Small fabrication shops keep asking us for a five-axis fibre laser welder that fits the booth they already have. They join stainless pipe connectors, brackets and lapped strip, and they change jobs a few times a day. Welding by hand, they get uneven round seams. I want us to build about 60 a year, to order.

The nozzle should cover at least 900 x 250 mm of table and 250 mm of height, do 250 mm/s or better along the long way, and repeat within 0.1 mm. It must get right round a part that stands still in 2.5 s. The head with everything hung on it weighs up to 5 kg. Other parts have to be turned: up to 20 kg, in the 125 mm three-jaw chucks to DIN 6350 that customers own. Head angle and seam diameter only change with the job. Long strip sticks out past both ends of the table and people load from the front, so keep those three sides free. Their fixtures use M8 on a 50 mm grid. The laser is a 1.5 kW water-cooled source with a QBH fibre. Supply is single-phase 230 V, 32 A. The booth is 2.5 x 2 m inside and 2.5 m high, with the chiller outside. Expect grinding dust and spatter. The whole machine has to stay under 450 kg, and the electrics follow EN 60204-1.

Parts and labour should stay under 14,000 euros without laser source, welding head and chiller. We have lathes, mills, saws, a router, welding, sheet cutting and folding, 3D printers and a coating line. Outside we can call on foundries, forges, extruders, moulders, platers, gear cutters, spring makers and board houses.

# The design

**Three open sides**

The brief leaves me one side of the table for the machinery, the rear. A portal would be stiffer, but its legs have to stand somewhere. If it spans the long way, they block the strip that hangs past the ends. If it spans the short way, one leg runs along the front where people load. So I take a column at the rear with an arm reaching over the table, and accept the overhang.

The long slide lies along the rear edge with 1000 mm of travel. A short slide across it moves the column 300 mm forward and back, and the arm climbs the column by 280 mm. A fourth axis under the arm's tip swings the head round standing work. The fifth turns the chuck. Angle and seam diameter change only with the job, so I leave them to a hand slide of 150 mm and a tilting plate. Two motors fewer also serves the price.

The price decides the slides as well. All three share one extruded section, 160 mm wide, and one carriage design. The bodies come to 1166 + 466 + 866 mm, about 2.5 m a machine or 150 m a year, which is enough for a die of our own. Each body is bolted down by its own holes, and the rail seats, bearing seat and both ends are milled in one set-up, so they agree with each other. The upright body runs on 420 mm past its lower stop face.

**The long screw**

Belts would be cheaper, but 0.1 mm without seam tracking asks for ball screws. I rate the long axis at 300 mm/s. Its 16 mm screw spans 1104 mm between bearings. With a 13 mm root, fixed at one end and supported at the other, it whirls at 18.9 x 13 / 1104² x 10⁷ = 2016 rpm, and I allow 80% of that, 1613 rpm. A 10 mm lead would need 1800 rpm. A 16 mm lead needs 1125.

The steeper lead costs thrust. The 400 W, 1.27 N m servo of the other axes would give 0.9 x 2π x 1.27 / 0.016 = 449 N. It would also face a load inertia over nine times its own: 70 kg moving mass x (0.016 / 2π)² = 4.5 kg cm² against about 0.5. A 750 W servo of 2.39 N m gives 844 N and a ratio near 3. The two shorter screws keep the 10 mm lead and the small motor, 718 N each. The upright one lifts about 24 kg, or 240 N, and its motor has a brake.

The guide blocks of the long slide sit only 76 mm apart along the travel, so I check them for a stop at the drive's peak torque. That is 2.15 kN on about 100 kg (70 kg moving, the rest rotor and screw), or 21 m/s². Mass times height above the rails is about 40 kg m, which makes 840 N m, or 5.5 kN a block. Weight and the arm's overhang add 1.2 kN, and the sideways twist 2.8 kN. The sum is 9.5 kN against a rating of 11.4.

**Getting a fibre round a full circle**

The fibre, water, gas and mirror lead come in one 28 mm sleeve. An ordinary gearbox in the middle would force that pack round the outside. A hollow rotary platform with a 50 mm bore lets it drop through the axis and out of a window in the tube below. The platform turns 380 degrees, a full seam with 20 degrees to spare, and then turns back.

Its 18:1 ratio gives 1.27 x 18 x 0.95 = 21.7 N m. Head and slide at full radius are about 0.5 kg m². Reaching 180 degrees/s in 0.2 s takes 8 N m. The chuck uses the same platform family in its right-angle form, with the same size of motor.

The drop tube is 268 mm long because the head stands up 314 mm above its tilt pivot, fibre plug included. Upright, that leaves 89 mm under the arm for the fibre to turn over. The arm's length follows from the orbit. At full radius, tilted 30 degrees outward, the plug reaches 435 mm from the axis, and the upright slide's cover is 452 mm away. That leaves 17 mm beside the plug, but the soft sleeve that leaves it bows further out and may brush the cover. For straight seams the lock screw moves to another hole and the head tilts to 45 degrees. At full radius the plug then reaches 497 mm, past the cover, so the controller must bar the orbit from turning toward the column; that limit isn't in the model yet.

The leads to the motors that travel run in drag chains, three in all. The fibre pack wants wider bends, so it goes over an arch on a mast that lifts out when a star knob is slackened.

**Under the table**

The booth has no room for a second cabinet, so laser source, drives and controls go under the tabletop in a welded frame, with rails of 40 x 60 mm tube and legs of 40 x 40. A sheet roof catches what falls through the table's holes. Air passes louvred filters.

The top is 12 mm steel, 96 kg, with 140 M8 threads on the 50 mm grid. A 25 mm top would be stiffer, but adds 104 kg and breaks the mass limit.

On the grid the vice stands beside the angle plate, and the chuck unit beyond the plate's end. Beside the plate, a chuck swung to 45 degrees would pass about 55 mm from it, a gap that can crush a hand. Where it stands, the chuck is about 160 mm past the end of the plate. It also stands one grid pitch in front of the head's rest position, because in line with it a run along the table at that height would drive the nozzle into the jaws. Wide work and the jaws opened for it still reach into that path, so the head is lifted before such a run. Its leads come up through a rubber bush in the sheet roof and the table's cable hole. The bush's free holes are plugged, or dust would fall through them into the cabinet. Over a front corner they would cross the side where people load.

For EN 60204-1, panels, door, slides, arm and laser source each get an earth wire. A stop opens the laser interlock, the contactor and the brakes' supply at once. The drives hold for 0.3 s while the brakes close, then lose torque.

**Making and assembling it**

At 60 a year I want no tooling beyond the extrusion dies, one pattern and drill jigs. Column, arm and wrist are mostly milled 6061 plate and bar, anodised. Steel would nearly triple the weight of plates that have to be accelerated. Dowels locate the main joints, one in a hole and its partner in a slot, so their spacing needs no tight tolerance. Panels and trays are laser-cut sheet, powder coated. The angle plate that holds flat work is sand-cast iron, because its ribs and heavy base come out in one piece.

The frame is welded and coated, then takes the wired mounting plate, laser source, panels and tabletop, with the angle plate and the chuck unit on it. The two level slides go on from the bottom up, then column, upright slide, arm, wrist and head, and last the mast, chains and fibre. Four screws free a slide's cover. It is pushed endwise under whatever stands on the carriage, and the coupling's clamp screws are then reached from that side.

**Check against the brief**

- Coverage: met. 1000 x 300 x 280 mm of travel. At one end the orbit's axis passes 45 mm beyond the table, which still leaves 955 mm over it. For the full height everywhere, chuck unit, angle plate and vice are unbolted from the table.
- Speed: met by calculation, 300 mm/s.
- Repeat within 0.1 mm: to be tested, with the arm at full reach.
- Round seam in 2.5 s: met by calculation, 2.2 s with ramps, but missed at full radius, where the sleeve may brush the slide's cover. Its sweep there is to be tested with the longer arm.
- 5 kg at the head: the drives and the long slide's guides carry it by the sums above, to be worked out again for the longer arm, and for a higher one if the fibre's bends ask for it; the other guides and the tilt clamp are to be tested.
- 20 kg in the chuck: not yet shown for the platform's bearing. The swivel lock holds it by calculation, for work whose centre lies up to 50 mm above the chuck's face. Leaning 45 degrees it asks about 34 N m of the swivel lock, 0.7 kN at the lock screws' 52 mm radius. Two M8 screws at 10 kN each hold 3 kN by friction. The bearing takes about 30 N m in that position, to be checked against its maker's limit.
- DIN 6350 chuck, M8 grid and 1.5 kW source: met, with a 95 mm spigot and three M8 screws on a 108 mm circle, 140 threads at 50 mm, and a 1500 W water-cooled source.
- QBH fibre: missed. The plug fits, but the pack's bends are too tight to rely on.
- Three free sides: met over the table in front of the long slide. The chuck's leads lie on the table between its cable hole and the chuck unit, clear of all three edges. At the rear corner of one end the slide's cable tray sticks out 285 mm, and at the other end valves and hoses stand out below table height.
- Supply: to be tested. The specified 7.3 kW is 31.7 A, which leaves nothing in reserve for a poor power factor, but it counts over 2 kW for the drives. At top speed and rated torque the five motors give 280 + 240 + 160 + 70 + 145 W, about 0.9 kW, or 1.35 kW with half as much again for losses. With 5 kW for the laser and 0.15 kW for the controls that makes 6.5 kW, 28.3 A, which stays within 32 A down to a power factor of 0.89. The current has to be measured during a weld at full power.
- Booth: met as drawn. The machine stands 2.26 m high and sweeps about 1.9 x 1.5 m, plus the fibre's bow. That leaves 240 mm of height for wider fibre bends; whether it is enough is open.
- Mass: met on estimate. 370 kg is specified, and adding up the pieces gives nearer 395. To be weighed.
- Dust and spatter, EN 60204-1: to be tested.
- Price: not costed; parts and labour have to be added up against the 14,000 euros before release. The shared slide section and carriage, the common motor and platform, and the hand settings serve it.

Two weak spots stay open. Above the upright chuck's face the upright nozzle rises only 46 mm, so work there must be short; tilting the head 30 degrees adds 45 mm. The shops have to be asked how tall their turned work is; if it is taller, the upright slide needs more travel at the top, on a taller column. The fibre pack bends to a 115 mm radius on the arch and tighter at the head; bent too tightly, a 1.5 kW fibre can burn through. Feeding the pack further through its clamp helps only at the head, so arch and head loop must be laid out for the radius that the fibre's maker allows, which may cost height, and a longer arm to keep the sleeve off the slide's cover.

The maker's radius has to be known first; from it follow the arch, the head loop and the sleeve's bow, and from the bow the arm's length. The model that follows still lacks the wider bends, the longer arm and the orbit's limit for the 45 degree tilt, and all three hold up its release.

design.py (build123d, millimetres) builds the pieces and their assembly, and ends with product, the parts list, where each made piece names the folder of its shop programs. Its other words: bodies: what moves as one, the first standing still; joins: how the copies of a body hold; joints: a tree, each at 0 in the pose drawn; stops: copies that meet at the end of a range; loops: pins that close a linkage; couples: gears, screws, belts and cables; cables: drawn only; order: each copy with the way it comes from, and how far; show: about six seconds of the product at work; carries: the load of its use; yearly: how many are made in a year; spec: the ratings, loads, sizes and flows of such a product; drives: what moves each axis; tools: tool points with their payload. Part 1 of 5:

FILE: design.py
"""Five-axis fibre laser welder: two crossed slides, a column with a climbing arm, an orbiting head and a rotary chuck."""

import math
from collections import defaultdict, namedtuple
from functools import cache

from build123d import *


UP = (0, 0, 1)
DOWN = (0, 0, -1)
RIGHT = (1, 0, 0)
LEFT = (-1, 0, 0)
FAR = (0, 1, 0)
NEAR = (0, -1, 0)
STAND = (Align.CENTER, Align.CENTER, Align.MIN)
HANG = (Align.CENTER, Align.CENTER, Align.MAX)
CUT = Mode.SUBTRACT


def both(*sizes):
    return [side * size for size in sizes for side in (-1, 1)]


def grid(xs, ys, zs):
    return [(x, y, z) for x in xs for y in ys for z in zs]


def bolt_circle(d, count, z, first=0):
    turns = [math.radians(first + 360 * k / count) for k in range(count)]
    return [(d / 2 * math.cos(a), d / 2 * math.sin(a), z) for a in turns]


# ---- Metric screws: ISO 261 pitch, tap drill, ISO 273 clearance, ISO 4762 head, key and counterbore
PITCH = {3: 0.5, 4: 0.7, 5: 0.8, 6: 1, 8: 1.25, 10: 1.5, 12: 1.75}
CORE = {3: 2.5, 4: 3.3, 5: 4.2, 6: 5, 8: 6.8, 10: 8.5, 12: 10.2}
CLEAR = {3: 3.4, 4: 4.5, 5: 5.5, 6: 6.6, 8: 9}
HEAD = {3: 5.5, 4: 7, 5: 8.5, 6: 10, 8: 13}
KEY = {3: 2.5, 4: 3, 5: 4, 6: 5, 8: 6}
SINK = {3: 6.5, 4: 8.2, 5: 9.5, 6: 11, 8: 14.5}
THREAD = {3: 8, 4: 9, 5: 12, 6: 13, 8: 18}  # usual depth of a blind thread
CORNER_R = {10: 5.5, 14: 7.5, 16: 9}  # inside corners, by the end mill that leaves them
FLAT_HEAD, LEAD_IN = 2.24, 0.5
DOWEL, DOWEL_L = 6, 16
DOWEL_SLOT = (8, 6.04)  # takes the second m6 dowel of a pair, so that their distance may stray; the width holds within 0.02

# ---- Cabinet
FRAME_X, FRAME_Y, FRAME_TOP = 980, 1114, 738
FRAME_LOW = 90  # underside of the frame
TUBE_W, TUBE_H = 40, 60
TUBE_WALL, TUBE_R = 3, 6
TAPPED_WALL = 5  # of the legs and the rear rail, which take M5 screws
LEG_L = FRAME_TOP - FRAME_LOW - 2 * TUBE_H
CABINET_Z = (FRAME_TOP + FRAME_LOW) / 2
LEG_X = (FRAME_X - TUBE_W) / 2
LEG_Y = (FRAME_Y - TUBE_W) / 2
LEG_HOLES = [-220, 0, 220]  # panel screws
CROSS_X, POST_Y, VENT = 100, 360, 4.5  # cross rails and the posts of the mounting plate
FOOT_PLATE, FOOT_INSET, PAD_T = 100, 70, 12
PAD_W, PAD_L, PAD_HOLE = 40, 60, 16  # pads under the tabletop
PANEL_T, PANEL_TOP = 1.5, 732
PANEL_LOW, PANEL_INSET = 100, 6
REAR_PANEL_TOP = 700
DOOR_W, DOOR_H, DOOR_T = 740, 480, 2
DOOR_U, DOOR_LAP, DOOR_R = 143, 15, 10
LOCK_U, LOCK_D, LOCK_FLAT = -328, 19, 16
HINGE_D, HINGE_V = 12, 200
DOOR_TAB, DOOR_TAB_U, DOOR_TAB_GAP = (30, 20, 3), 320, 2  # the tabs keep the shut door on its hinge pins
BUTTON_HOLE, BUTTON_NOTCH = 22.3, (3.2, 24.1)  # IEC 60947-5-1 hole with its key notch
BUTTON_L, BUTTON_V = 45, 226
BUTTON_U = {"Main switch": -475, "Key switch": -420, "Emission lamp": -385, "Reset button": -350, "Start button": -315, "Stop button": -268}
PENDANT, PENDANT_MAGNET, PENDANT_PARK = (130, 210, 35), (66, 8.5), (-330, 40)
FAN_U, FAN_V, FAN = -300, 130, 120
FAN_HOLES, AIR_WAY = 105, 114
FILTER, FILTER_H, FILTER_BASE, MAT_T = 150, 22, 2, 12
DOOR_FILTERS = [(u, -130) for u in both(100)]
GLAND, MAINS_GLAND, FIBRE_GLAND = 20, 25, 40
GLAND_PLAY, BUSH_HOLE = 0.4, 50
MAINS_AT = (-480, -184)
PENDANT_AT = (-480, -52)
MAINS_D, PENDANT_D = 15, 7
FIBRE_WAY = (470, 186)
FIBRE_D, FIBRE_R = 28, 150  # the fibre's sleeve
FAR_GLANDS = [(u, -235) for u in range(380, 129, -50)]  # laser's water out and in, head's water out and in, argon, booth interlock
FAR_BUSH = (230, 60)
REAR_BUSHES = [(-440, 190), (450, 100)]
MOUNT_W, MOUNT_H, MOUNT_T = 760, 480, 4
DRAINS, DRAIN_D = grid([-355], [360, 480], [0]), 11  # under the laser's water ports
ROOF_Z = FRAME_TOP - TUBE_H - PANEL_T

# ---- Tabletop
TABLE_X, TABLE_Y = 970, 1050
TABLE_T, TABLE_R = 12, 30
TABLE_Z = FRAME_TOP + TABLE_T
TABLE_GRID = grid(range(-75, 376, 50), range(-325, 326, 50), [0])
TABLE_BOLTS = grid(both(260), both(LEG_Y - TUBE_W / 2 - PAD_HOLE), [0]) + grid(both(LEG_X - TUBE_W / 2 - PAD_HOLE), both(200), [0])
TABLE_EYES = grid([-45], both(500), [0])
TABLE_SPARES = grid([415], both(477), [0])
CROSS_BOLTS = both(432)
GROMMET_AT = (-139, -433)
GROMMET_HOLE = 50
CHUCK_WAY = (-130, -440)  # the opening in the grommet's lid, with a bush in the roof below it; the plugs in the bush's free holes are not drawn
SENSOR_WAY = (-312, 500)
SENSOR_WAY_D = 14

# ---- Screw slides: x runs from the motor plate, z rises from the base
# A stop block ends the Z stroke with the upright nozzle 10 mm above the table
STROKE = {"X": 1000, "Y": 300, "Z": 280}
SPARE = {"X": 0, "Y": 0, "Z": 420}
SLIDE_W, SLIDE_H, WALL = 160, 90, 10
WALL_H, FLOOR = 58, 10
GROOVES = [(20, 3, 3), (39, 2, 1)]  # height, width, depth
# Size 15 profile rails
RAIL_Y, RAIL_Z, RAIL = 50, 16, 15
RAIL_PITCH, RAIL_INSET = 60, 8
SEAT_W, SHOULDER = 20, 2
BLOCK_X, BLOCK_H, BLOCK_HOLES = 38, 28, 26
SCREW_Z, SCREW_D = 38, 16
SCREW_LEAD = {"X": 16, "Y": 10, "Z": 10}  # the steeper lead keeps the long screw under its whirling speed
END_T, END_EDGE = 12, 68
WALL_SCREW = (74, 50)
END_DOWEL = (74, 6)
COVER_LOW, COVER_EDGE, COVER_TOP = 70, 74, 80
COVER_T, COVER_CROWN, COVER_HOLES = 3, 104, 84
CARRIAGE_L, CARRIAGE_W, WING = 144, 196, 16
NECK_LOW, NECK_TOP = 59, 69
CARRIAGE_LOW = RAIL_Z + BLOCK_H
CARRIAGE_BODY, TUNNEL = 136, 64
# Seat of the ball nut
LUG_FROM, LUG_TO, LUG_W = 27, 57, 44
LUG_LOW, NUT_D, NUT_PCD = 18, 28, 38
NUT_L, X_NUT_L = 47, 35  # behind the flange
BUFFER_L, BUFFER_Y, BUFFER_Z = 11, 50, 56
STOP_L, STOP_W, STOP_H = 40, 30, 32
STOP_Z, STOP_SCREWS = 49, [18, 32]
GLIDE_D, GLIDE_Y, GLIDE_GAP = 16, 42, 0.2  # the glides carry the cover where it sags
GLIDE_H = COVER_TOP - COVER_T - NECK_TOP - GLIDE_GAP
# Fixed bearing
HOUSING_X, HOUSING_L, HOUSING_W = 58, 32, 60
HOUSING_LOW, HOUSING_TOP, HOUSING_BOLTS = 8.5, 56, (18, 47)
HOUSING_SEAT_W, HOUSING_PLAY = 76, 0.2  # a pocket in the body's floor gives the block its height and backs up its screws
# 7001 pair and 6000
BEARING_W, FIXED_OD = 8, 28
FLOATING_OD, BEARING_LIP = 26, 22
CAP_GAP = 0.4  # the outer rings stand proud of their block, so that the cap clamps them
LOCK_NUT, LOCK_NUT_T = 19, 8  # RN12
CAP, CAP_T, CAP_HOLES = 36, 6, 26
SPACER_D, SPACER_BORE, SPACER_L = 16, 12.1, 8
JOURNAL = 12
# 60 mm servo flange
MOTOR, MOTOR_L, MOTOR_SPIGOT = 60, 72, 50
MOTOR_PCD, MOTOR_SHAFT, MOTOR_FLANGE = 70, 14, 8
MotorSize = namedtuple("MotorSize", "side length spigot pcd shaft shaft_l rotor flute")
SMALL_MOTOR = MotorSize(MOTOR, MOTOR_L, MOTOR_SPIGOT, MOTOR_PCD, MOTOR_SHAFT, shaft_l=30, rotor=31, flute=21)
X_MOTOR = MotorSize(side=80, length=86, spigot=70, pcd=90, shaft=19, shaft_l=35, rotor=42, flute=28)  # 80 mm servo flange
X_MOTOR_PAD, X_MOTOR_PAD_W, X_MOTOR_SEAT = 10, 78, 4  # the pad makes room for the longer shaft
MOTOR_GROOVES, NAMEPLATE = both(15), (24, 44)
ENCODER_L, BRAKE_L, BRAKE_CAP_L = 26, 12, 46
PLUG_H, PLUG_Y, POWER_PLUG_Z = 12, 10, -58
ENCODER_D, ENCODER_SEAT = 42, 16
COUPLING_END, COUPLING_HUB, COUPLING_SLIT = 37, 15, 12
CouplingSize = namedtuple("CouplingSize", "d length bore screws")
COUPLING = CouplingSize(d=32, length=35, bore=MOTOR_SHAFT, screws=grid([11], [5], [6, 29]))
X_COUPLING = CouplingSize(d=39, length=40, bore=X_MOTOR.shaft, screws=grid([13.5], [5], [8, 32]))
RING_SCREW = (-3, 10, 12)
SENSOR_Z, SENSOR_HOLES, SENSOR_T = 47, 20, 16
SENSOR_L, SENSOR_PLUG = 30, (10, 32)  # IEC 61076-2-104 M8 plugs
FLAG_Z, FLAG_HOLES = 76, 20
FLAG_W, FLAG_H = 32, 42
FLAG_T, FLAG_EDGE = 2, 6
WING_Y = (CARRIAGE_W - WING) / 2
BOLT_Y = 32
WING_SCREWS = both(50, 64)
BODY_L = {axis: stroke + SPARE[axis] + CARRIAGE_L + 2 * BUFFER_L for axis, stroke in STROKE.items()}

# ---- Where the axes stand
X_LINE, X_START, Y_LINE = -400, -653, -45
Y_START, COLUMN_X, Z_START = -635, -337, 1896
ARM_Z = 1758
PLATE = 12
COLUMN_Z = TABLE_Z + 2 * SLIDE_H + PLATE
COLUMN_H, COLUMN_D, RIB_CHAMFER = 790, 100, (60, 115)
COLUMN_BACK = COLUMN_X - CARRIAGE_L / 2
COLUMN_FACE = COLUMN_BACK + COLUMN_D
CARRIAGE_AT = {"X": Y_LINE - X_START, "Y": COLUMN_X - Y_START, "Z": Z_START - ARM_Z}
RANGE = {axis: [CARRIAGE_L / 2 + BUFFER_L - at + s for s in (0, STROKE[axis])] for axis, at in CARRIAGE_AT.items()}
BODY_BOLTS = {"X": range(183, 1084, 180), "Y": [X_LINE - Y_START + y for y in both(WING_Y)], "Z": range(200, 801, 200)}
BODY_DOWELS = {axis: [bolts[0], bolts[-1]] for axis, bolts in BODY_BOLTS.items()}
LIMIT_LEAD = {"X": 15, "Y": 10, "Z": 8}  # braking way from a limit sensor to its buffer
HOME_LEAD = 120  # from the home sensor to the limit
LIMIT_AT = {axis: (CARRIAGE_L - FLAG_W) / 2 + BUFFER_L + lead for axis, lead in LIMIT_LEAD.items()}
SENSORS = {axis: [at, at + HOME_LEAD, BODY_L[axis] - SPARE[axis] - at] for axis, at in LIMIT_AT.items()}
STOP_AT = BODY_L["Z"] - SPARE["Z"]

# ---- Column, mast and arch
RIB_W = COLUMN_D - PLATE
RIB_Y = (SLIDE_W - PLATE) / 2
LIGHT_HOLE = 45
RIB_LIGHTS = range(172, 533, 120)
RIB_SCREWS = range(45, 746, 140)
RIB_FOOT_SCREWS = [15, 65]
BACK_FOOT_SCREWS = [-45, 0, 45]
RIB_SPARES = [(45, 10), (45, 58), (9, 86), (81, 564), (81, 614)]
MAST_X, MAST_D = -375, 32
MAST_WALL, MAST_LOW = 2, 1585
SOCKET_W, SOCKET_H, SOCKET_BACK = 50, 30, 25
SOCKET_HOLES, SOCKET_PLAY, STEP_FLOOR = 30, 0.4, 10
SOCKET_Z = [MAST_LOW - STEP_FLOOR + SOCKET_H / 2, 1676]
SOCKET_L = COLUMN_FACE - PLATE - MAST_X
ARCH_Z, ARCH_IN, ARCH_OUT = 2120, 98, 136
ARCH_W, ARCH_T, ARCH_ANGLE = 36, 2, 168
ARCH_TURN, ARCH_CORNER = -6, 10
MAST_L = ARCH_Z + math.sqrt(ARCH_IN**2 - (MAST_D / 2) ** 2) - MAST_LOW

# ---- Arm: x runs from the root plate, z rises from its underside
ROOT_X = COLUMN_FACE + SLIDE_H
ARM_L, ARM_W, ARM_H = 505, 150, 102
ARM_T, ARM_LOW, ARM_CHAMFER = 10, 1723, (45, 40)
ARM_LIGHTS = range(103, 404, 100)
ARM_LIGHT_Z, ARM_R = 50, 12
ARM_Y = (ARM_W - ARM_T) / 2
ARM_SCREWS = range(53, 454, 100)
ARM_ROOT_SCREWS = [28, 60, 92]
FLOOR_ROOT_SCREWS = [-40, 0, 40]
ORBIT_X, ORBIT_TURN, HOME_WAY = 430, -15, (305, 46)
FIBRE_CLAMP, FIBRE_CLAMP_HOLES = (56, 90, 18), 74

# ---- Hollow rotary platforms, 130 class: z runs from the mounting face to the output
PLATFORM, PLATFORM_H, PLATFORM_HOLES = 130, 24, 110
PLATFORM_BORE, PLATFORM_RATIO = 50, 18
OUTPUT_D, OUTPUT_Z, OUTPUT_PCD = 110, 37, 100
OUTPUT_PILOT, PILOT_H = 75, 3
PINION_X, NECK, NECK_L = 66, 62, 33
ROLLER_Z, SEAL_D, SEAL_T = 6, 118, 4
SEAL_GRIP = 1.2
HOME_TURN, HOME_R, HOME_Z, HOME_GAP = 212, 63, 30, 2  # the output's flag and its sensor
HOME_PORT, HOME_STRAIGHT = (-PLATFORM / 2 - 14, -HOME_WAY[1], 23), 36  # the sensor's lead outlet, and its run to the first corner
CHUCK_HOME_TURN = 180  # the chuck's sensor sits beside its motor
ANGLE_BACK, ANGLE_AXIS, ANGLE_NECK = 28, -2, 98  # right-angle type under the chuck

# ---- Drop tube and end block: z is measured from the platform's output
DROP_D, DROP_L = 85, 268
DROP_FLANGE, DROP_FLANGE_T = 125, 16
DROP_BORE, DROP_PCD, WINDOW_W = 65, 75, 40
WINDOW_L, WINDOW_Z = 130, -90
DROP_SEAT, DROP_SEAT_L, DROP_SEAT_PLAY = 66, 4, 0.16
PILOT_PLAY = 0.04  # of a turned spigot in its H7 seat
END_W, END_BLOCK_W, END_BLOCK_H = 92, 80, 52
END_BACK, END_WALL, END_R = 113, 12, 4
END_SPARES = both(14)
END_CLEAR = 0.5  # the plates' edges stand back from the pad, so that the radial slide bears on the pad alone
END_STEP, END_RAMP = 50, 20
END_BOLTS = grid(both(END_BLOCK_W / 2 - 7), [7 - END_BLOCK_W / 2, END_STEP + 8], [0])
END_PINS = {out: [(out[2] * x, y, 0) for x, y in zip(both(END_BLOCK_W / 2 - 7), (-16, 42))] for out in (UP, DOWN)}
RADIAL_Z = -DROP_L - PLATE - END_BLOCK_H / 2
HOLDER_D, HOLDER_L, HOLDER_FLANGE = 24, 68, 54
HOLDER_FLANGE_T, HOLDER_PCD, HOLDER_SET = 12, 40, [60, 42]
HOLDER_SEAT = 2
HOLDER_BORE, POINTER_D = 12.1, 12

# ---- Radial hand slide: x runs outward from the end block, z rises from its back
RADIAL_L, RADIAL_W, RADIAL_H = 216, 76, 48
RADIAL_WALL, RADIAL_WALL_H = 8, 38
RADIAL_FLOOR, RADIAL_AXIS, MINI_H = 8, 36, 16
MINI_HOLES = 25
MINI_RAIL = range(38, 199, 40)
# The guide block runs into the end plate
MINI_RAIL_END, BLOCK_POCKET = 25, (40, 22)
POCKET_Z, POCKET_DEEP = 16, 8
RADIAL_END_W, RADIAL_COVER_W = 84, 53
RADIAL_COVER_T, RADIAL_COVER_HOLES = 2, 40
RADIAL_BOLTS = grid([0], both(17), [20, 32])
RADIAL_PINS = grid([0], both(17), [9])
RADIAL_SPARES = range(140, 191, 25)
RADIAL_END_SCREWS = grid([0], both((RADIAL_W - RADIAL_WALL) / 2), [6, 30])
PIVOT_AT, RIDER_TOP, RIDER_WING = 70, 71, 10
RIDER_AT, RIDER_L, RIDER_HOLES = 52, 44, 30
RIDER_BODY, RIDER_SINK = 56, 6.4
RIDER_PIN_SINK = 2  # the dowels end below the saddle's face
# Tr12 x 2
LEAD_NUT_D, LEAD_NUT_HOLES, LEAD_FLANGE = 16, 36, 5
LEAD_COLLAR, LEAD_PITCH, SPINDLE = 17, 2, 8
BUSH_OD = 12
BUSH_GRIP, END_FLOAT = 0.04, 0.1  # s7 in H7; play at each shoulder of the lead screw
CLAMP_T, CLAMP_W, CLAMP_UP = 10, 20, 32
CLAMP_DOWN, CLAMP_SLIT, CLAMP_SCREW = 16, 2, 8.5
CLAMP_HOLES, CLAMP_ROOT, CLAMP_RELIEF = [18, 27], 10, 3.4
SADDLE_W, SADDLE_T, SADDLE_FOOT = 104, 8, 56
PIVOT_DROP, PIVOT_D, PIVOT_PIN = 60, 12, 11.95
TILT, TILT_D, TILT_T = 18, 120, 8
TILT_SLOT = 42
TILT_RANGE = [end - TILT for end in both(30)]  # within it the head orbits clear of the column at any radius
TILT_SHIFT = 15  # the lock screw's two other holes give 45 degrees for straight seams and chuck work
RADIAL_RANGE = [LEAD_COLLAR + LEAD_FLANGE + RIDER_L / 2 - RIDER_AT, RADIAL_L - RIDER_L / 2 - RIDER_AT]

# ---- Welding head: z runs up the beam from the nozzle's tip
HEAD_PIVOT = 335
HEAD_BACK = END_BACK - RIDER_TOP - SADDLE_T - TILT_T
HEAD_HOLES = grid(both(28), both(28), [0])
NOZZLE_D, NOZZLE_BORE, NOZZLE_L = 12, 8.5, 165
NOZZLE_GRIP, NOZZLE_GRIP_L = 18, 31
NOZZLE_THREAD, NOZZLE_PITCH = 14, 1
NOZZLE_STUB, NOZZLE_RELIEF = 10, (12.4, 2)
NOZZLE_THROAT, NOZZLE_THROAT_L = 9.5, 40  # room for the wobbling beam where it is widest
FIBRE_AT = (-17, -8)
CAMERA_AT = (15, -5)
MIRROR_Z, MIRROR, GALVO_D = 321, (18, 14, 2), 14
LAMP_AT = (-34, 12, 283)
LAMP_FOOT = 5
HEAD_PORTS = grid([34, 46], both(12), [448])  # wobble lead, gas, water in and out
LAMP_PLUG = [(-51, 8, 463), (-68, 8, 411)]
GAS_UNION = [(-52, 40, -226), (-48, 40, -194)]  # from the top of the drop tube

# ---- Drag chains: 25 x 38 series
LINK_PITCH, LINK_H, LINK_W = 45, 42, 56
LINK_IN, LINK_PIN, LINK_SWING = 38, 12, 36
ANCHOR_L, ANCHOR_H = 58, 44
ANCHOR_HOLES, ANCHOR_FLAT = 12, 28
ANCHOR_Y = (LINK_W + LINK_IN) / 4
CHAIN_WINDOW, WINDOW_R = (34, 30), 5.5
LEADS = {"power": 7, "encoder": 6, "sensor": 5, "earth": 4}  # diameters
LANE, RUBBER_GRIP = 8, 0.8  # pitch of the leads in a chain; oversize of a rubber insert
LANES = dict(zip(LEADS, (-LANE, 0, LANE, 14)))
# On the arm's floor
LEAD_CLAMP_AT, LEAD_CLAMP_H = (215, -5), 18
LEAD_CLAMP_Z, LEAD_CLAMP_HOLES = 12, 48
SLIDE_EARTH, X_EARTH = (52, 34), (62, 34)
ARM_EARTH = (300, -45)
TABLE_EARTH = (X_LINE, -380)
LUG_LEAD = 45  # straight wire out of a ring terminal
ROOF_WAYS = [SENSOR_WAY, (X_LINE, TABLE_EARTH[1] - LUG_LEAD)]
CHAIN_Y, X_CHAIN_X, X_CHAIN_FIXED = -175, -519, 348
CHAIN_R = {"X": 78, "Y": 75, "Z": 78}
CHAIN_LINKS = {"X": 30, "Y": 13, "Z": 29}
# Bracket between the Y and Z chains
CORNER_X, CORNER_Z, CORNER = -358, 1058, 47
CORNER_T, CORNER_L = 9, 78
Z_CHAIN_X = CORNER_X - CORNER + ANCHOR_H / 2
Z_CHAIN_END, Y_CHAIN_FIXED = 1738, -485
CORNER_SCREWS = [(7 - CORNER, -CORNER_T / 2), (-CORNER_T / 2, 7 - CORNER)]
SHEET, BEND_R = 2, 2
X_TRAY_W, X_TRAY_LEG = 78, 42
X_TRAY_WIDE, X_TRAY_TO = -430, 370
X_TRAY_FROM, X_TRAY_TONGUE = -810, 56  # a tongue carries the chain to the end of the stroke
X_TRAY_SPARES = grid([-65], [-411, -396], [0])
X_TRAY_SCREWS = range(-510, 331, 210)
X_TRAY_SCREW_Z = 720
Y_TRAY_W, Y_TRAY_LIP, Y_TRAY_LEG = 81, 20, 22
Y_TRAY_FROM, Y_TRAY_TO = -563, -232
Y_TRAY_Z = CORNER_Z - ANCHOR_H - 2 * CHAIN_R["Y"]
Y_TRAY_SCREWS = [-540, -440, -350, -260]
Y_TRAY_SCREW_Z = 8
LIP_Z = 13
LIP_SCREWS = [-553, -500]
LIP_SPARES = [-280, -243]
TOW_T, TOW_TO, TOW_TOP = 4, -487, 954
GUIDE_Z, GUIDE_H, GUIDE_L = 1530, 80, 95
GUIDE_LIP, GUIDE_HOLES, GUIDE_T = 24, 50, 3
TAB_H, TAB_FOOT, TAB_L = 36, 28, 84
TAB_T, TAB_Z, TAB_SCREW = 3, 1760, 20
TAB_HOLES = 20
TAB_X = Z_CHAIN_X + 2 * CHAIN_R["Z"] + ANCHOR_H / 2

# ---- Chuck unit
CHUCK_AT = (275, 100)  # past the end of the angle plate, so that the swung chuck can't trap a hand against it, and in front of the resting nozzle's path
CHUCK_D, CHUCK_H = 125, 58
CHUCK_TURN = 50
CHUCK_RECESS, CHUCK_PCD = 95, 108  # DIN 6350 plain back of a 125 mm chuck
BASE_X, BASE_Y = 120, 272
BASE_BOLTS = grid([-25, 0, 25], both(125), [0])
SWIVEL_Z, CHEEK_R, CHEEK_T = 76, 70, 15
CHEEK_SCREWS = [-40, 0, 40]
SWIVEL_SLOT, SWIVEL_PIN, SWIVEL_RANGE = 52, 10, [0, 45]
SHOULDER_L = 16  # leaves 1 mm for a disc spring that is 1.35 mm high when free
HUB_D, HUB_H = 64, 45
HUB_FLANGE_T, HUB_SET = 8, 30
BACKPLATE_T, STUB_D, STUB_L = 14, 40, 28
STUB_FLAT, STUB_FLAT_L, STUB_SEAT = 2, 22, 30

# ---- Angle plate: the origin is the middle of its heel
ANGLE_AT = (65, -275)
ANGLE_L, ANGLE_W, ANGLE_H = 300, 161, 212
ANGLE_BASE, ANGLE_WALL = 20, 17
WEB_T, WEB_INSET, WEB_TOE = 12, 4, 130
WEB_TOP, DRAFT, CAST_R = 165, 1, 3
WALL_SLOTS = range(-100, 101, 50)
WALL_SLOT, WALL_SLOT_Z = (146, 20), 113
WALL_HOLES = range(-75, 76, 50)
WALL_ROWS, WALL_STUD_Z = [53, 160], 98
STUD_SEAT_D, STUD_SEAT_WALL = 13, 17.5  # spot faces under the studs' heads, and the wall that they leave
STUD_SEATS = grid([-STUD_SEAT_WALL], WALL_HOLES, [WALL_STUD_Z])
WALL_SPARES = both(128)
BASE_SLOT_W = 16
BASE_SLOTS = [(-130, y, 76, 90) for y in both(70)] + [(-90, y, 76, 90) for y in both(78)] + [(-108, 0, 60, 0)]
ANGLE_BOLTS = grid([-90], [-50, 0, 50], [ANGLE_BASE])
THICK_WASHER = (32, 6)
STRAP_L, STRAP_W, STRAP_TIP = 96, 40, 34
STRAP_T, STRAP_HOLE, STRAP_SLOT = 10, 8, (36, 66)
STRAP_EYE = 11
VICE_AT = (265, -200)
VICE_BOLTS = grid([-90], both(25), [16])

# ---- Electrics on the mounting plate: width, height, depth
BREAKERS = ["Main breaker", "Laser breaker", "Drive breaker", "Control breaker"]
ON_RAIL = ["Contactor", "Safety relay", *BREAKERS]
OUTSIDE = ["Gas valve", "Pressure switch", "Flow switch"]  # on the fan panel's outer face, away from the live parts
HAT_RAIL = (-295, -40)
HAT_V = -110
HAT_SCREWS = [-280, -165, -55]
HAT_W, HAT_H, HAT_BARB = 35, 7.5, 0.6  # EN 60715 top-hat rail
UNITS = {"X servo drive": (50, 150, 135), "Servo drive": (42, 150, 135), "Motion controller": (130, 150, 45), "Wobble controller": (110, 150, 60),
         "Power supply": (97, 150, 30), "Mains filter": (56, 90, 45), "Braking resistor": (40, 110, 20),
         **dict.fromkeys(BREAKERS, (36, 85, 75)), "Contactor": (45, 80, 95), "Safety relay": (45, 100, 115), "Gas valve": (30, 40, 60),
         "Pressure switch": (30, 30, 40), "Flow switch": (40, 60, 50)}
UNIT_AT = {"X servo drive": [(60, 110)], "Servo drive": [(u, 110) for u in range(120, 301, 60)],
           "Motion controller": [(-70, 110)], "Wobble controller": [(-230, 110)],
           "Power supply": [(20, -110)], "Mains filter": [(-330, -110)], "Braking resistor": [(290, -110)],
           **{name: [(38 * k - 180, HAT_V)] for k, name in enumerate(BREAKERS)}, "Contactor": [(-268, HAT_V)],
           "Safety relay": [(-222, HAT_V)], "Gas valve": [(180, -70)], "Pressure switch": [(100, -70)],
           "Flow switch": [(330, -70), (230, -70)]}
EAR, EAR_T = 8, 2
STUD_FLANGE, STUD_L = 2, 12
BAR_AT = (-160, -205)
BAR_H = 12
BAR_WAYS = range(-65, 66, 10)
BAR_SCREWS = both(77)
PLATE_EARTH = (-310, -205)
FLOOR_EARTH = (330, -300)
DOOR_EARTH = (300, -60)
PANEL_EARTH = {FAR: (-250, -120), LEFT: (440, -60), RIGHT: (-280, -120), NEAR: (250, -120)}
BOARD_AT = (170, -110)
BOARD_W, BOARD_H, BOARD_T = 100, 64, 1.6
BOARD_HOLES = grid(both(45), both(27), [0])
STANDOFF = 8
# Plugs: 24 V, and the brakes' 24 V from the safety relay; fan, gas valve and two brakes
BOARD_INLET, BOARD_BRAKE_INLET = -32, 30
BOARD_OUTLETS = range(-21, 34, 18)
BOARD_ROW = 24
LASER_AT = (-190, 60)
LASER = (440, 500, 132)
LASER_BOLTS = grid(both(230), both(200), [0])
FIBRE_OUT = (0, -270, 92)
LASER_PORTS = grid([-190, -140, 100, 150, 195], [270], [27])  # water out and in, mains, interlock, control
LASER_EARTH, LASER_EARTH_DEEP = (100, LASER[1] / 2, 70), 10  # the case's M5 earth terminal

# ---- Bent sheet: plane of the section, its middle line, length, thickness
X_TRAY_FOLD = (Plane.XZ.offset(-X_TRAY_TO), [(-X_TRAY_W, -SHEET / 2), (-SHEET / 2, -SHEET / 2), (-SHEET / 2, -X_TRAY_LEG)],
               X_TRAY_TO - X_TRAY_FROM, SHEET)
Y_TRAY_FOLD = (Plane.YZ.offset(Y_TRAY_FROM), [(SHEET / 2 - Y_TRAY_W, Y_TRAY_LIP), (SHEET / 2 - Y_TRAY_W, -SHEET / 2),
                                              (-SHEET / 2, -SHEET / 2), (-SHEET / 2, -Y_TRAY_LEG)], Y_TRAY_TO - Y_TRAY_FROM, SHEET)
GUIDE_FOLD = (Plane.XY.offset(-GUIDE_H / 2), [(-GUIDE_T / 2, 0), (-GUIDE_T / 2, GUIDE_T / 2 - GUIDE_L),
                                              (GUIDE_LIP - GUIDE_T, GUIDE_T / 2 - GUIDE_L)], GUIDE_H, GUIDE_T)
TAB_FOLD = (Plane.XY.offset(-TAB_H / 2), [(TAB_T / 2, -TAB_L), (TAB_T / 2, -TAB_T / 2), (TAB_FOOT, -TAB_T / 2)], TAB_H, TAB_T)


# ======== Features


def spots(points, out):
    """A place at each point, with its z along out."""
    return [Plane(origin=point, z_dir=out).location for point in points]


def moved(points, way, by=1):
    return [tuple(p + by * w for p, w in zip(point, way)) for point in points]


def slab(xs, ys, zs, mode=Mode.ADD):
    with Locations(tuple(sum(span) / 2 for span in (xs, ys, zs))):
        Box(*(abs(b - a) for a, b in (xs, ys, zs)), mode=mode)


def boss(points, out, d, height):
    with Locations(*spots(points, out)):
        Cylinder(d / 2, height, align=STAND)


def drilled(points, out, d, depth):
    with Locations(*spots(points, out)):
        Cylinder(d / 2, depth, align=HANG, mode=CUT)


def tapped(points, out, m, deeper=0):
    """A blind thread, with the tap drill three pitches further."""
    drilled(points, out, m, THREAD[m] + deeper)
    drilled(points, out, CORE[m], THREAD[m] + deeper + 3 * PITCH[m])


def sunk(points, out, m, depth):
    """Clearance hole and counterbore for a cap screw."""
    drilled(points, out, CLEAR[m], depth)
    drilled(points, out, SINK[m], m + 0.5)


def countersunk(points, out, m, depth):
    """Clearance hole and seat for an ISO 10642 screw."""
    drilled(points, out, CLEAR[m], depth)
    with Locations(*spots(points, out)):
        Cone(m / 2, FLAT_HEAD * m / 2, (FLAT_HEAD - 1) * m / 2, align=HANG, mode=CUT)


def bored(points, out, d, depth):
    """An H7 seat with its lead-in."""
    drilled(points, out, d, depth)
    with Locations(*spots(points, out)):
        Cone(d / 2, d / 2 + LEAD_IN, LEAD_IN, align=HANG, mode=CUT)


def reamed(points, out, depth=DOWEL_L / 2):
    """A blind dowel hole, drilled deeper than the reamer goes."""
    drilled(points, out, DOWEL, depth)
    drilled(points, out, DOWEL - 0.2, depth + 2)


def hole_and_slot(points, out, depth):
    """Goes over two dowels: the reamed hole locates, and the slot that points at it keeps the piece from turning."""
    hole, slot = map(Vector, points)
    drilled([hole], out, DOWEL, depth)
    with BuildSketch(Plane(slot, slot - hole, out), mode=Mode.PRIVATE) as outline:
        SlotOverall(*DOWEL_SLOT)
    extrude(outline.sketch, -depth, mode=CUT)


def turned(points, mode=Mode.ADD):
    """Revolves an outline of (diameter, z) about z."""
    with BuildSketch(Plane.XZ, mode=Mode.PRIVATE) as outline:
        Polygon(*[(d / 2, z) for d, z in points], align=None)
    revolve(outline.sketch, Axis.Z, mode=mode)


def folded(plane, line, length, t):
    with BuildSketch(plane, mode=Mode.PRIVATE) as section:
        with BuildLine():
            FilletPolyline(*line, radius=max(BEND_R, t) + t / 2)
        trace(line_width=t)
    extrude(section.sketch, length, dir=plane.z_dir)


def arc_slot(radius, m, first, last, t):
    """A slot of clearance width, whose ends stop a screw at these angles."""
    short = math.degrees((CLEAR[m] - m - 0.1) / 2 / radius)
    with BuildSketch(mode=Mode.PRIVATE) as slot:
        SlotArc(Edge.make_circle(radius, start_angle=first + short, end_angle=last - short), CLEAR[m])
    extrude(slot.sketch, t, dir=UP, mode=CUT)


def plate(w, h, t, r, at=(0, 0)):
    with BuildSketch(mode=Mode.PRIVATE) as outline:
        with Locations(at):
            RectangleRounded(w, h, r)
    extrude(outline.sketch, t)


def window(plane, w, h, r, depth):
    with BuildSketch(plane, mode=Mode.PRIVATE) as outline:
        RectangleRounded(w, h, r)
    extrude(outline.sketch, -depth, mode=CUT)


def mirrored(points):
    return points + [(-y, z) for y, z in reversed(points)]


# ======== Cabinet and tabletop


def box_tube(length, h, wall=TUBE_WALL):
    with BuildSketch(Plane.YZ, mode=Mode.PRIVATE) as section:
        RectangleRounded(TUBE_W, h, TUBE_R)
        RectangleRounded(TUBE_W - 2 * wall, h - 2 * wall, TUBE_R - wall, mode=CUT)
    extrude(section.sketch, length / 2, both=True)


def mitred_tube(length, wall=TUBE_WALL):
    box_tube(length, TUBE_H, wall)
    with BuildSketch(mode=Mode.PRIVATE) as plan:
        Trapezoid(length + 2, TUBE_W + 2, 45, rotation=180)
    extrude(plan.sketch, TUBE_H, both=True, mode=Mode.INTERSECT)


def make_long_rail():
    with BuildPart() as rail:
        mitred_tube(FRAME_Y)
    return rail.part


def make_rear_rail():
    with BuildPart() as rail:
        mitred_tube(FRAME_Y, TAPPED_WALL)
        drilled(grid(X_TRAY_SCREWS, [TUBE_W / 2], [X_TRAY_SCREW_Z - FRAME_TOP + TUBE_H / 2]), FAR, 5, TAPPED_WALL)
    return rail.part


def make_short_rail():
    with BuildPart() as rail:
        mitred_tube(FRAME_X)
        drilled([(0, -TUBE_W / 2, 0)], NEAR, VENT, TUBE_WALL)
    return rail.part


def make_cross_rail():
    with BuildPart() as rail:
        box_tube(FRAME_Y - 2 * TUBE_W, TUBE_H, TAPPED_WALL)
        drilled(grid(CROSS_BOLTS, [0], [TUBE_H / 2]), UP, 6, TAPPED_WALL)
    return rail.part


def make_leg():
    with BuildPart() as leg:
        box_tube(LEG_L, TUBE_W, TAPPED_WALL)
        drilled(grid(LEG_HOLES, [TUBE_W / 2], [0]), FAR, 5, TAPPED_WALL)
        drilled(grid(LEG_HOLES, [0], [TUBE_W / 2]), UP, 5, TAPPED_WALL)
    return leg.part


def make_foot_plate():
    with BuildPart() as foot:
        plate(FOOT_PLATE - 2 * TUBE_R, FOOT_PLATE - 2 * TUBE_R, PAD_T, 6, at=(FOOT_INSET - FOOT_PLATE / 2,) * 2)
        drilled([(0, 0, PAD_T)], UP, 12, PAD_T)
    return foot.part


def make_table_pad():
    with BuildPart() as pad:
        plate(PAD_W, PAD_L, PAD_T, 2, at=(PAD_HOLE - PAD_W / 2, 0))
        drilled([(0, 0, PAD_T)], UP, 8, PAD_T)
    return pad.part


def deck(t, gap):
    """A sheet inside the frame, notched round the legs and posts."""
    with BuildSketch(mode=Mode.PRIVATE) as outline:
        Rectangle(2 * LEG_X, 2 * LEG_Y)
        with Locations(*grid(both(LEG_X), both(LEG_Y), [0]), *grid([CROSS_X], both(POST_Y), [0])):
            RectangleRounded(TUBE_W + 2 * gap, TUBE_W + 2 * gap, TUBE_R, mode=CUT)
    extrude(outline.sketch, t, dir=UP)


def make_cabinet_floor():
    with BuildPart() as floor:
        deck(SHEET, 6)
        drilled(moved(LASER_BOLTS, (*LASER_AT, SHEET)), UP, CLEAR[6], SHEET)
        drilled(DRAINS, DOWN, DRAIN_D, SHEET)
    return floor.part


def make_cabinet_roof():  # catches what falls through the table's holes
    with BuildPart() as roof:
        deck(PANEL_T, 0.5)
        panel_holes(ROOF_WAYS, SENSOR_WAY_D)
        panel_holes([CHUCK_WAY], BUSH_HOLE)
    return roof.part


def panel_screws(width):
    return [(u, v) for u in both((width - TUBE_W) / 2) for v in LEG_HOLES]


def panel(width, top):
    plate(width - 2 * PANEL_INSET, top - PANEL_LOW, PANEL_T, 3, at=(0, (top + PANEL_LOW) / 2 - CABINET_Z))
    panel_holes(panel_screws(width), CLEAR[6])


def panel_holes(points, d):
    drilled([(u, v, PANEL_T) for u, v in points], UP, d, PANEL_T)


def filter_screws(z):
    return grid(both(FAN_HOLES / 2), both(FAN_HOLES / 2), [z])


def air_ways(places, t):
    for at in places:
        drilled([(*at, t)], UP, AIR_WAY - 6, t)
        drilled(moved(filter_screws(t), (*at, 0)), UP, CLEAR[4], t)


def unit_ears(name, z):
    return [(u, v + side, z) for u, v in UNIT_AT[name] for side in both(UNITS[name][1] / 2 + EAR)]


def make_side_panel():
    with BuildPart() as side:
        panel(FRAME_X, PANEL_TOP)
    return side.part


def make_fan_panel():
    with BuildPart() as side:
        panel(FRAME_X, PANEL_TOP)
        panel_holes(FAR_GLANDS, GLAND + GLAND_PLAY)
        panel_holes([FAR_BUSH], BUSH_HOLE)
        drilled([ear for name in OUTSIDE for ear in unit_ears(name, PANEL_T)], UP, CLEAR[4], PANEL_T)
        air_ways([(FAN_U, FAN_V)], PANEL_T)
    return side.part


def make_rear_panel():
    with BuildPart() as rear:
        panel(FRAME_Y, REAR_PANEL_TOP)
        panel_holes(REAR_BUSHES, BUSH_HOLE)
        panel_holes([MAINS_AT], MAINS_GLAND + GLAND_PLAY)
        panel_holes([PENDANT_AT], GLAND + GLAND_PLAY)
        panel_holes([FIBRE_WAY], FIBRE_GLAND + GLAND_PLAY)
    return rear.part


def make_front_panel():
    with BuildPart() as front:
        panel(FRAME_Y, PANEL_TOP)
        window(Plane((DOOR_U, 0, PANEL_T)), DOOR_W - 2 * DOOR_LAP, DOOR_H - 2 * DOOR_LAP, DOOR_R, PANEL_T)
        panel_holes([(u, BUTTON_V) for u in BUTTON_U.values()], BUTTON_HOLE)
        with Locations(*[(u, BUTTON_V) for u in BUTTON_U.values()]):
            slab(both(BUTTON_NOTCH[0] / 2), (0, BUTTON_NOTCH[1] - BUTTON_HOLE / 2), (0, PANEL_T), CUT)
    return front.part


def make_door():
    with BuildPart() as door:
        with BuildSketch() as keyhole:
            with Locations((LOCK_U, 0)):
                Circle(LOCK_D / 2 + 0.1)
                Rectangle(2 * LOCK_D, LOCK_FLAT + 0.2, mode=Mode.INTERSECT)
        plate(DOOR_W, DOOR_H, DOOR_T, DOOR_R)
        extrude(keyhole.sketch, DOOR_T, mode=CUT)
        air_ways(DOOR_FILTERS, DOOR_T)
    return door.part


def make_door_tab():
    with BuildPart() as tab:
        plate(*DOOR_TAB, 1.5)
    return tab.part


def make_mounting_plate():
    with BuildPart() as mount:
        plate(MOUNT_W, MOUNT_H, MOUNT_T, 5)
        drilled(grid(both(POST_Y), LEG_HOLES, [MOUNT_T]), UP, CLEAR[6], MOUNT_T)
        drilled([ear for name in UNITS if name not in ON_RAIL + OUTSIDE for ear in unit_ears(name, MOUNT_T)], UP, 4, MOUNT_T)
        drilled(grid(HAT_SCREWS, [HAT_V], [MOUNT_T]) + moved(grid(BAR_SCREWS, [0], [MOUNT_T]), (*BAR_AT, 0)), UP, 4, MOUNT_T)
        drilled(moved(BOARD_HOLES, (*BOARD_AT, MOUNT_T)), UP, 3, MOUNT_T)
        drilled([(*PLATE_EARTH, MOUNT_T)], UP, CLEAR[5], MOUNT_T)
    return mount.part


def make_tabletop():
    with BuildPart() as table:
        plate(TABLE_X, TABLE_Y, -TABLE_T, TABLE_R)
        slide_bolts = grid([X_LINE + y for y in both(BOLT_Y)], [X_START + x for x in BODY_BOLTS["X"]], [0])
        drilled(TABLE_GRID + TABLE_SPARES + slide_bolts, UP, 8, TABLE_T)
        drilled(grid([X_LINE], [X_START + x for x in BODY_DOWELS["X"]], [0]), UP, DOWEL, DOWEL_L / 2)
        drilled(TABLE_EYES, UP, 10, TABLE_T)
        countersunk(TABLE_BOLTS, UP, 8, TABLE_T)
        countersunk(grid([CROSS_X], CROSS_BOLTS, [0]), UP, 6, TABLE_T)
        drilled([(*GROMMET_AT, 0)], UP, GROMMET_HOLE, TABLE_T)
        drilled([(*SENSOR_WAY, 0)], UP, SENSOR_WAY_D, TABLE_T)
        drilled([(*TABLE_EARTH, 0)], UP, 5, TABLE_T)
    return table.part


# ======== Screw slides


def body_section():
    """The extruded section; the rail seats are milled into its two ridges."""
    outer, inner = SLIDE_W / 2, SLIDE_W / 2 - WALL
    grooves = [p for z, w, deep in GROOVES for p in ((outer, z - w / 2), (outer - deep, z - w / 2), (outer - deep, z + w / 2),
                                                     (outer, z + w / 2))]
    ridge = [(RAIL_Y + SEAT_W / 2, FLOOR), (RAIL_Y + SEAT_W / 2, RAIL_Z + SHOULDER), (RAIL_Y - SEAT_W / 2, RAIL_Z + SHOULDER),
             (RAIL_Y - SEAT_W / 2, FLOOR)]
    return mirrored([(outer, 0), *grooves, (outer, WALL_H), (inner, WALL_H), (inner, FLOOR), *ridge])

def cover_section():
    edge, crown = SLIDE_W / 2, COVER_CROWN / 2
    return mirrored([(crown, COVER_TOP - COVER_T), (edge - COVER_T, COVER_LOW + 1.5), (edge - COVER_T, COVER_LOW), (edge, COVER_LOW),
                     (edge, COVER_EDGE), (crown, COVER_TOP)])


def rail_holes(axis):
    count = (BODY_L[axis] - RAIL_PITCH) // RAIL_PITCH + 1
    return [BODY_L[axis] / 2 + RAIL_PITCH * (k - (count - 1) / 2) for k in range(count)]


def end_screws(x):
    return grid([x], both(RAIL_Y), [RAIL_Z / 2]) + grid([x], both(WALL_SCREW[0]), [WALL_SCREW[1]])


def end_dowels(x):
    return grid([x], both(END_DOWEL[0]), [END_DOWEL[1]])


def housing_bolts():
    return grid([HOUSING_X + HOUSING_L / 2 + x for x in both(HOUSING_BOLTS[0] / 2)], both(HOUSING_BOLTS[1] / 2), [0])


def stop_screws():
    return grid([STOP_AT + x for x in STOP_SCREWS], [SLIDE_W / 2], [STOP_Z])


def cover_screws(axis):
    return grid([-END_T / 2, BODY_L[axis] + END_T / 2], both(COVER_HOLES / 2), [COVER_TOP])


def sensor_side(axis):
    return NEAR if axis == "X" else FAR


def sensor_screws(axis):
    return grid([x + dx for x in SENSORS[axis] for dx in both(SENSOR_HOLES / 2)], [sensor_side(axis)[1] * SLIDE_W / 2], [SENSOR_Z])


def slide_body(axis):
    length = BODY_L[axis]
    with BuildPart() as body:
        with BuildSketch(Plane.YZ):
            Polygon(*body_section(), align=None)
        extrude(amount=length)
        for side in (-1, 1):
            slab((0, length), (side * (RAIL_Y - RAIL / 2), side * (RAIL_Y + SEAT_W / 2)), (RAIL_Z, RAIL_Z + SHOULDER), CUT)
        tapped(grid(rail_holes(axis), both(RAIL_Y), [RAIL_Z]), UP, 4)
        drilled(grid(BODY_BOLTS[axis], both(BOLT_Y), [FLOOR]), UP, CLEAR[8], FLOOR)
        hole_and_slot(grid(BODY_DOWELS[axis], [0], [FLOOR]), UP, FLOOR)
        window(Plane((HOUSING_X + (HOUSING_L + CAP_GAP) / 2, 0, FLOOR)), HOUSING_L - CAP_GAP + HOUSING_PLAY, HOUSING_SEAT_W, CORNER_R[14],
               FLOOR - HOUSING_LOW)
        drilled(housing_bolts(), DOWN, CLEAR[5], FLOOR)
        for x, out in ((0, LEFT), (length, RIGHT)):
            tapped(end_screws(x), out, 5)
            drilled(end_dowels(x), out, DOWEL, DOWEL_L / 2)
        drilled(sensor_screws(axis), sensor_side(axis), 3, WALL)
        if axis == "Y":
            tapped(grid([x - Y_START for x in Y_TRAY_SCREWS], [-SLIDE_W / 2], [Y_TRAY_SCREW_Z]), NEAR, 4, deeper=-2)
        if axis == "Z":
            drilled(stop_screws(), FAR, CLEAR[6], WALL)
    return body.part


def slide_cover(axis):
    with BuildPart() as cover:
        with BuildSketch(Plane.YZ.offset(-END_T)):
            Polygon(*cover_section(), align=None)
        extrude(amount=BODY_L[axis] + 2 * END_T, dir=RIGHT)
        drilled(cover_screws(axis), UP, CLEAR[4], COVER_T)
    return cover.part


def make_x_body():
    return slide_body("X")


def make_y_body():
    return slide_body("Y")


def make_z_body():
    return slide_body("Z")


def make_x_cover():
    return slide_cover("X")


def make_y_cover():
    return slide_cover("Y")


def make_z_cover():
    return slide_cover("Z")


def end_plate():
    """Lies behind x = 0, which meets the slide's body."""
    with BuildSketch(Plane.YZ, mode=Mode.PRIVATE) as outline:
        Polygon(*mirrored([(SLIDE_W / 2, 0), (SLIDE_W / 2, END_EDGE), (COVER_CROWN / 2 - 2, COVER_TOP - COVER_T)]), align=None)
    extrude(outline.sketch, END_T, dir=LEFT)
    sunk(end_screws(-END_T), LEFT, 5, END_T)
    hole_and_slot(end_dowels(0), RIGHT, END_T)
    tapped(grid([-END_T / 2], both(COVER_HOLES / 2), [COVER_TOP - COVER_T]), UP, 4)
    tapped([(0, BUFFER_Y, BUFFER_Z)], RIGHT, 4, deeper=-1.5)


def make_motor_plate():
    with BuildPart() as end:
        end_plate()
        bored([(-END_T, 0, SCREW_Z)], LEFT, MOTOR_SPIGOT, END_T)
        drilled([(-END_T, y, SCREW_Z + z) for y, z, _ in bolt_circle(MOTOR_PCD, 4, 0, 45)], LEFT, 5, END_T)
        drilled([(-END_T, *SLIDE_EARTH)], LEFT, 5, END_T)
    return end.part


def make_x_motor_plate():
    face = -END_T - X_MOTOR_PAD
    with BuildPart() as end:
        end_plate()
        slab((face, -END_T), both(X_MOTOR_PAD_W / 2), (0, COVER_TOP - COVER_T))
        bored([(face, 0, SCREW_Z)], LEFT, X_MOTOR.spigot, X_MOTOR_SEAT)
        drilled([(face, 0, SCREW_Z)], LEFT, MOTOR_SPIGOT, -face)
        tapped([(face, y, SCREW_Z + z) for y, z, _ in bolt_circle(X_MOTOR.pcd, 4, 0, 45)], LEFT, 5)
        drilled([(-END_T, *X_EARTH)], LEFT, 5, END_T)
    return end.part


def make_tail_plate():
    with BuildPart() as end:
        end_plate()
        bored([(0, 0, SCREW_Z)], RIGHT, FLOATING_OD, BEARING_W + 1)
        drilled([(0, 0, SCREW_Z)], RIGHT, BEARING_LIP, END_T)
    return end.part


def block_screws():
    return grid([x + dx for x in both(BLOCK_X) for dx in both(BLOCK_HOLES / 2)],
                [y + dy for y in both(RAIL_Y) for dy in both(BLOCK_HOLES / 2)], [NECK_TOP])


def nut_screws():
    return [(LUG_TO, y, SCREW_Z + z) for y, z, _ in bolt_circle(NUT_PCD, 4, 0, 45)]


def make_carriage():
    """A bridge over the fixed bearing, with a lug for the ball nut and two wings that come out beside the cover."""
    along = both(CARRIAGE_L / 2)
    with BuildPart() as carriage:
        slab(along, both(CARRIAGE_W / 2), (NECK_LOW, SLIDE_H))
        slab(along, both(CARRIAGE_W / 2 - WING), (NECK_TOP, SLIDE_H), CUT)
        for side in (-1, 1):
            slab(along, (side * TUNNEL / 2, side * CARRIAGE_BODY / 2), (CARRIAGE_LOW, NECK_LOW))
        slab((LUG_FROM, LUG_TO), both(TUNNEL / 2), (CARRIAGE_LOW, NECK_LOW))
        fillet(carriage.edges().filter_by(Axis.Z).filter_by_position(Axis.X, LUG_FROM, LUG_TO), CORNER_R[14])
        slab((LUG_FROM, LUG_TO), both(LUG_W / 2), (LUG_LOW, CARRIAGE_LOW))
        bored([(LUG_TO, 0, SCREW_Z)], RIGHT, NUT_D, LUG_TO - LUG_FROM)
        tapped(nut_screws(), RIGHT, 5)
        sunk(block_screws(), UP, 4, NECK_TOP - CARRIAGE_LOW)
        tapped(grid(both(BOLT_Y), both(WING_Y), [SLIDE_H]), UP, 8)
        tapped(grid(WING_SCREWS, both(WING_Y), [SLIDE_H]), UP, 6)
        reamed(grid([0], both(WING_Y), [SLIDE_H]), UP)
        tapped(grid([0], both(GLIDE_Y), [NECK_TOP]), UP, 4)
        for side in (NEAR, FAR):
            tapped(grid(both(FLAG_HOLES / 2), [side[1] * CARRIAGE_W / 2], [FLAG_Z]), side, 3)
    return carriage.part


def make_cover_glide():
    with BuildPart() as glide:
        Cylinder(GLIDE_D / 2, GLIDE_H, align=STAND)
        chamfer(glide.edges().sort_by(Axis.Z)[-1], LEAD_IN)
        sunk([(0, 0, GLIDE_H)], UP, 4, GLIDE_H)
    return glide.part


def make_stop_block():
    wall = SLIDE_W / 2 - WALL
    with BuildPart() as block:
        slab((0, STOP_L), (wall - STOP_W, wall), [STOP_Z + z for z in both(STOP_H / 2)])
        tapped(grid(STOP_SCREWS, [wall], [STOP_Z]), FAR, 6, deeper=4)
        tapped([(0, BUFFER_Y, BUFFER_Z)], LEFT, 4)
    return block.part


def cap_screws():
    return grid(both(CAP_HOLES / 2), both(CAP_HOLES / 2), [0])


def make_bearing_block():
    with BuildPart() as block:
        slab(both(HOUSING_W / 2), (HOUSING_LOW - SCREW_Z, HOUSING_TOP - SCREW_Z), (-HOUSING_L, -CAP_GAP))
        bored([(0, 0, -CAP_GAP)], UP, FIXED_OD, 2 * BEARING_W - CAP_GAP)
        drilled([(0, 0, 0)], UP, BEARING_LIP, HOUSING_L)
        tapped(moved(cap_screws(), DOWN, CAP_GAP), UP, 4)
        tapped([(y, HOUSING_LOW - SCREW_Z, HOUSING_X - x) for x, y, _ in housing_bolts()], NEAR, 5, deeper=2)
    return block.part


def make_bearing_cap():
    with BuildPart() as cap:
        plate(CAP, CAP, CAP_T, 4)
        drilled([(0, 0, 0)], DOWN, BEARING_LIP, CAP_T)
        drilled(cap_screws(), DOWN, CLEAR[4], CAP_T)
    return cap.part


def make_bearing_spacer():
    with BuildPart() as spacer:
        Cylinder(SPACER_D / 2, SPACER_L, align=STAND)
        drilled([(0, 0, 0)], DOWN, SPACER_BORE, SPACER_L)
    return spacer.part


def make_sensor_flag():
    with BuildPart() as flag:
        plate(FLAG_W, FLAG_H, FLAG_T, 2, at=(0, FLAG_EDGE - FLAG_H / 2))
        drilled(grid(both(FLAG_HOLES / 2), [0], [0]), DOWN, CLEAR[3], FLAG_T)
    return flag.part


# ======== Column, mast and arch


def wing_plate():
    """A plate that spans a carriage's two wings."""
    Box(CARRIAGE_L, CARRIAGE_W, PLATE, align=STAND)
    sunk(grid(WING_SCREWS, both(WING_Y), [PLATE]), UP, 6, PLATE)
    hole_and_slot(grid([0], both(WING_Y), [PLATE]), UP, PLATE)


def foot_screws():
    return moved(grid(RIB_FOOT_SCREWS, both(RIB_Y), [0]) + grid([COLUMN_D - PLATE / 2], BACK_FOOT_SCREWS, [0]), LEFT, CARRIAGE_L / 2)


def make_column_foot():
    with BuildPart() as foot:
        wing_plate()
        sunk(foot_screws(), DOWN, 6, PLATE)
    return foot.part


def socket_screws():
    return grid([0], both(SOCKET_HOLES / 2), [z - COLUMN_Z for z in SOCKET_Z])


def make_column_plate():
    with BuildPart() as face:
        slab((-PLATE, 0), both(SLIDE_W / 2), (0, COLUMN_H))
        sunk(grid([0], both(RIB_Y), RIB_SCREWS) + socket_screws(), RIGHT, 5, PLATE)
        drilled(grid([0], both(BOLT_Y), [Z_START - COLUMN_Z - x for x in BODY_BOLTS["Z"]]), RIGHT, 8, PLATE)
        drilled(grid([0], [0], [Z_START - COLUMN_Z - x for x in BODY_DOWELS["Z"]]), RIGHT, DOWEL, DOWEL_L / 2)
        tapped(grid([-PLATE / 2], BACK_FOOT_SCREWS, [0]), DOWN, 6, deeper=4)
    return face.part


def corner_screws(y):
    return [(CORNER_X + x - COLUMN_BACK, y, CORNER_Z + z - COLUMN_Z) for x, z in CORNER_SCREWS]


def make_column_rib():
    with BuildPart() as rib:
        with BuildSketch(Plane.XZ):
            Polygon((0, 0), (RIB_W, 0), (RIB_W, COLUMN_H), (RIB_CHAMFER[0], COLUMN_H), (0, COLUMN_H - RIB_CHAMFER[1]), align=None)
            with Locations(*[(COLUMN_D / 2, z) for z in RIB_LIGHTS]):
                Circle(LIGHT_HOLE / 2, mode=CUT)
        extrude(amount=PLATE / 2, both=True)
        tapped(grid([RIB_W], [0], RIB_SCREWS), RIGHT, 5)
        tapped(grid(RIB_FOOT_SCREWS, [0], [0]), DOWN, 6, deeper=4)
        tapped(grid([0], [0], [GUIDE_Z - COLUMN_Z + z for z in both(GUIDE_HOLES / 2)]), LEFT, 4, deeper=1)
        drilled([(x, -PLATE / 2, z) for x, z in RIB_SPARES], NEAR, 5, PLATE)
        drilled(corner_screws(-PLATE / 2), NEAR, CLEAR[4], PLATE)
    return rib.part


def mast_socket(depth):
    slab((-SOCKET_BACK, SOCKET_L), both(SOCKET_W / 2), both(SOCKET_H / 2))
    bored([(0, 0, SOCKET_H / 2)], UP, MAST_D + SOCKET_PLAY, depth)
    tapped(grid([SOCKET_L], both(SOCKET_HOLES / 2), [0]), RIGHT, 5)


def make_mast_step():
    with BuildPart() as step:
        mast_socket(SOCKET_H - STEP_FLOOR)
    return step.part


def make_mast_clamp():
    with BuildPart() as clamp:
        mast_socket(SOCKET_H)
        drilled([(-SOCKET_BACK, 0, 0)], LEFT, 6, SOCKET_BACK / 2)
    return clamp.part


def make_mast():
    with BuildPart() as mast:
        with BuildSketch():
            Circle(MAST_D / 2)
            Circle(MAST_D / 2 - MAST_WALL, mode=CUT)
        extrude(amount=MAST_L)
    return mast.part


def make_arch_strip():
    with BuildPart() as strip:
        with BuildSketch(Plane.XY.rotated((0, ARCH_ANGLE / 2 - 90, 0))):
            with Locations((ARCH_IN + ARCH_T / 2, 0)):
                Rectangle(ARCH_T, ARCH_W)
        revolve(axis=Axis((0, 0, 0), NEAR), revolution_arc=ARCH_ANGLE)
    return strip.part


def make_arch_cheek():
    with BuildPart() as cheek:
        with BuildSketch() as outline:
            Circle(ARCH_OUT)
            Circle(ARCH_IN, mode=CUT)
            with Locations((0, ARCH_IN * math.cos(math.radians(ARCH_ANGLE / 2)))):
                Rectangle(3 * ARCH_OUT, ARCH_OUT, align=(Align.CENTER, Align.MIN), mode=Mode.INTERSECT)
            ends = outline.vertices().sort_by(Axis.X)
            fillet([ends[0], ends[-1]], ARCH_CORNER)
        extrude(amount=ARCH_T)
    return cheek.part


# ======== Arm and drop tube


def root_screws():
    heights = [(y, z) for y in both(ARM_Y) for z in ARM_ROOT_SCREWS] + [(y, PLATE / 2) for y in FLOOR_ROOT_SCREWS]
    return [(ARM_Z - ARM_LOW - z, y, 0) for y, z in heights]


def make_arm_root():
    with BuildPart() as root:
        wing_plate()
        sunk(root_screws(), DOWN, 5, PLATE)
    return root.part
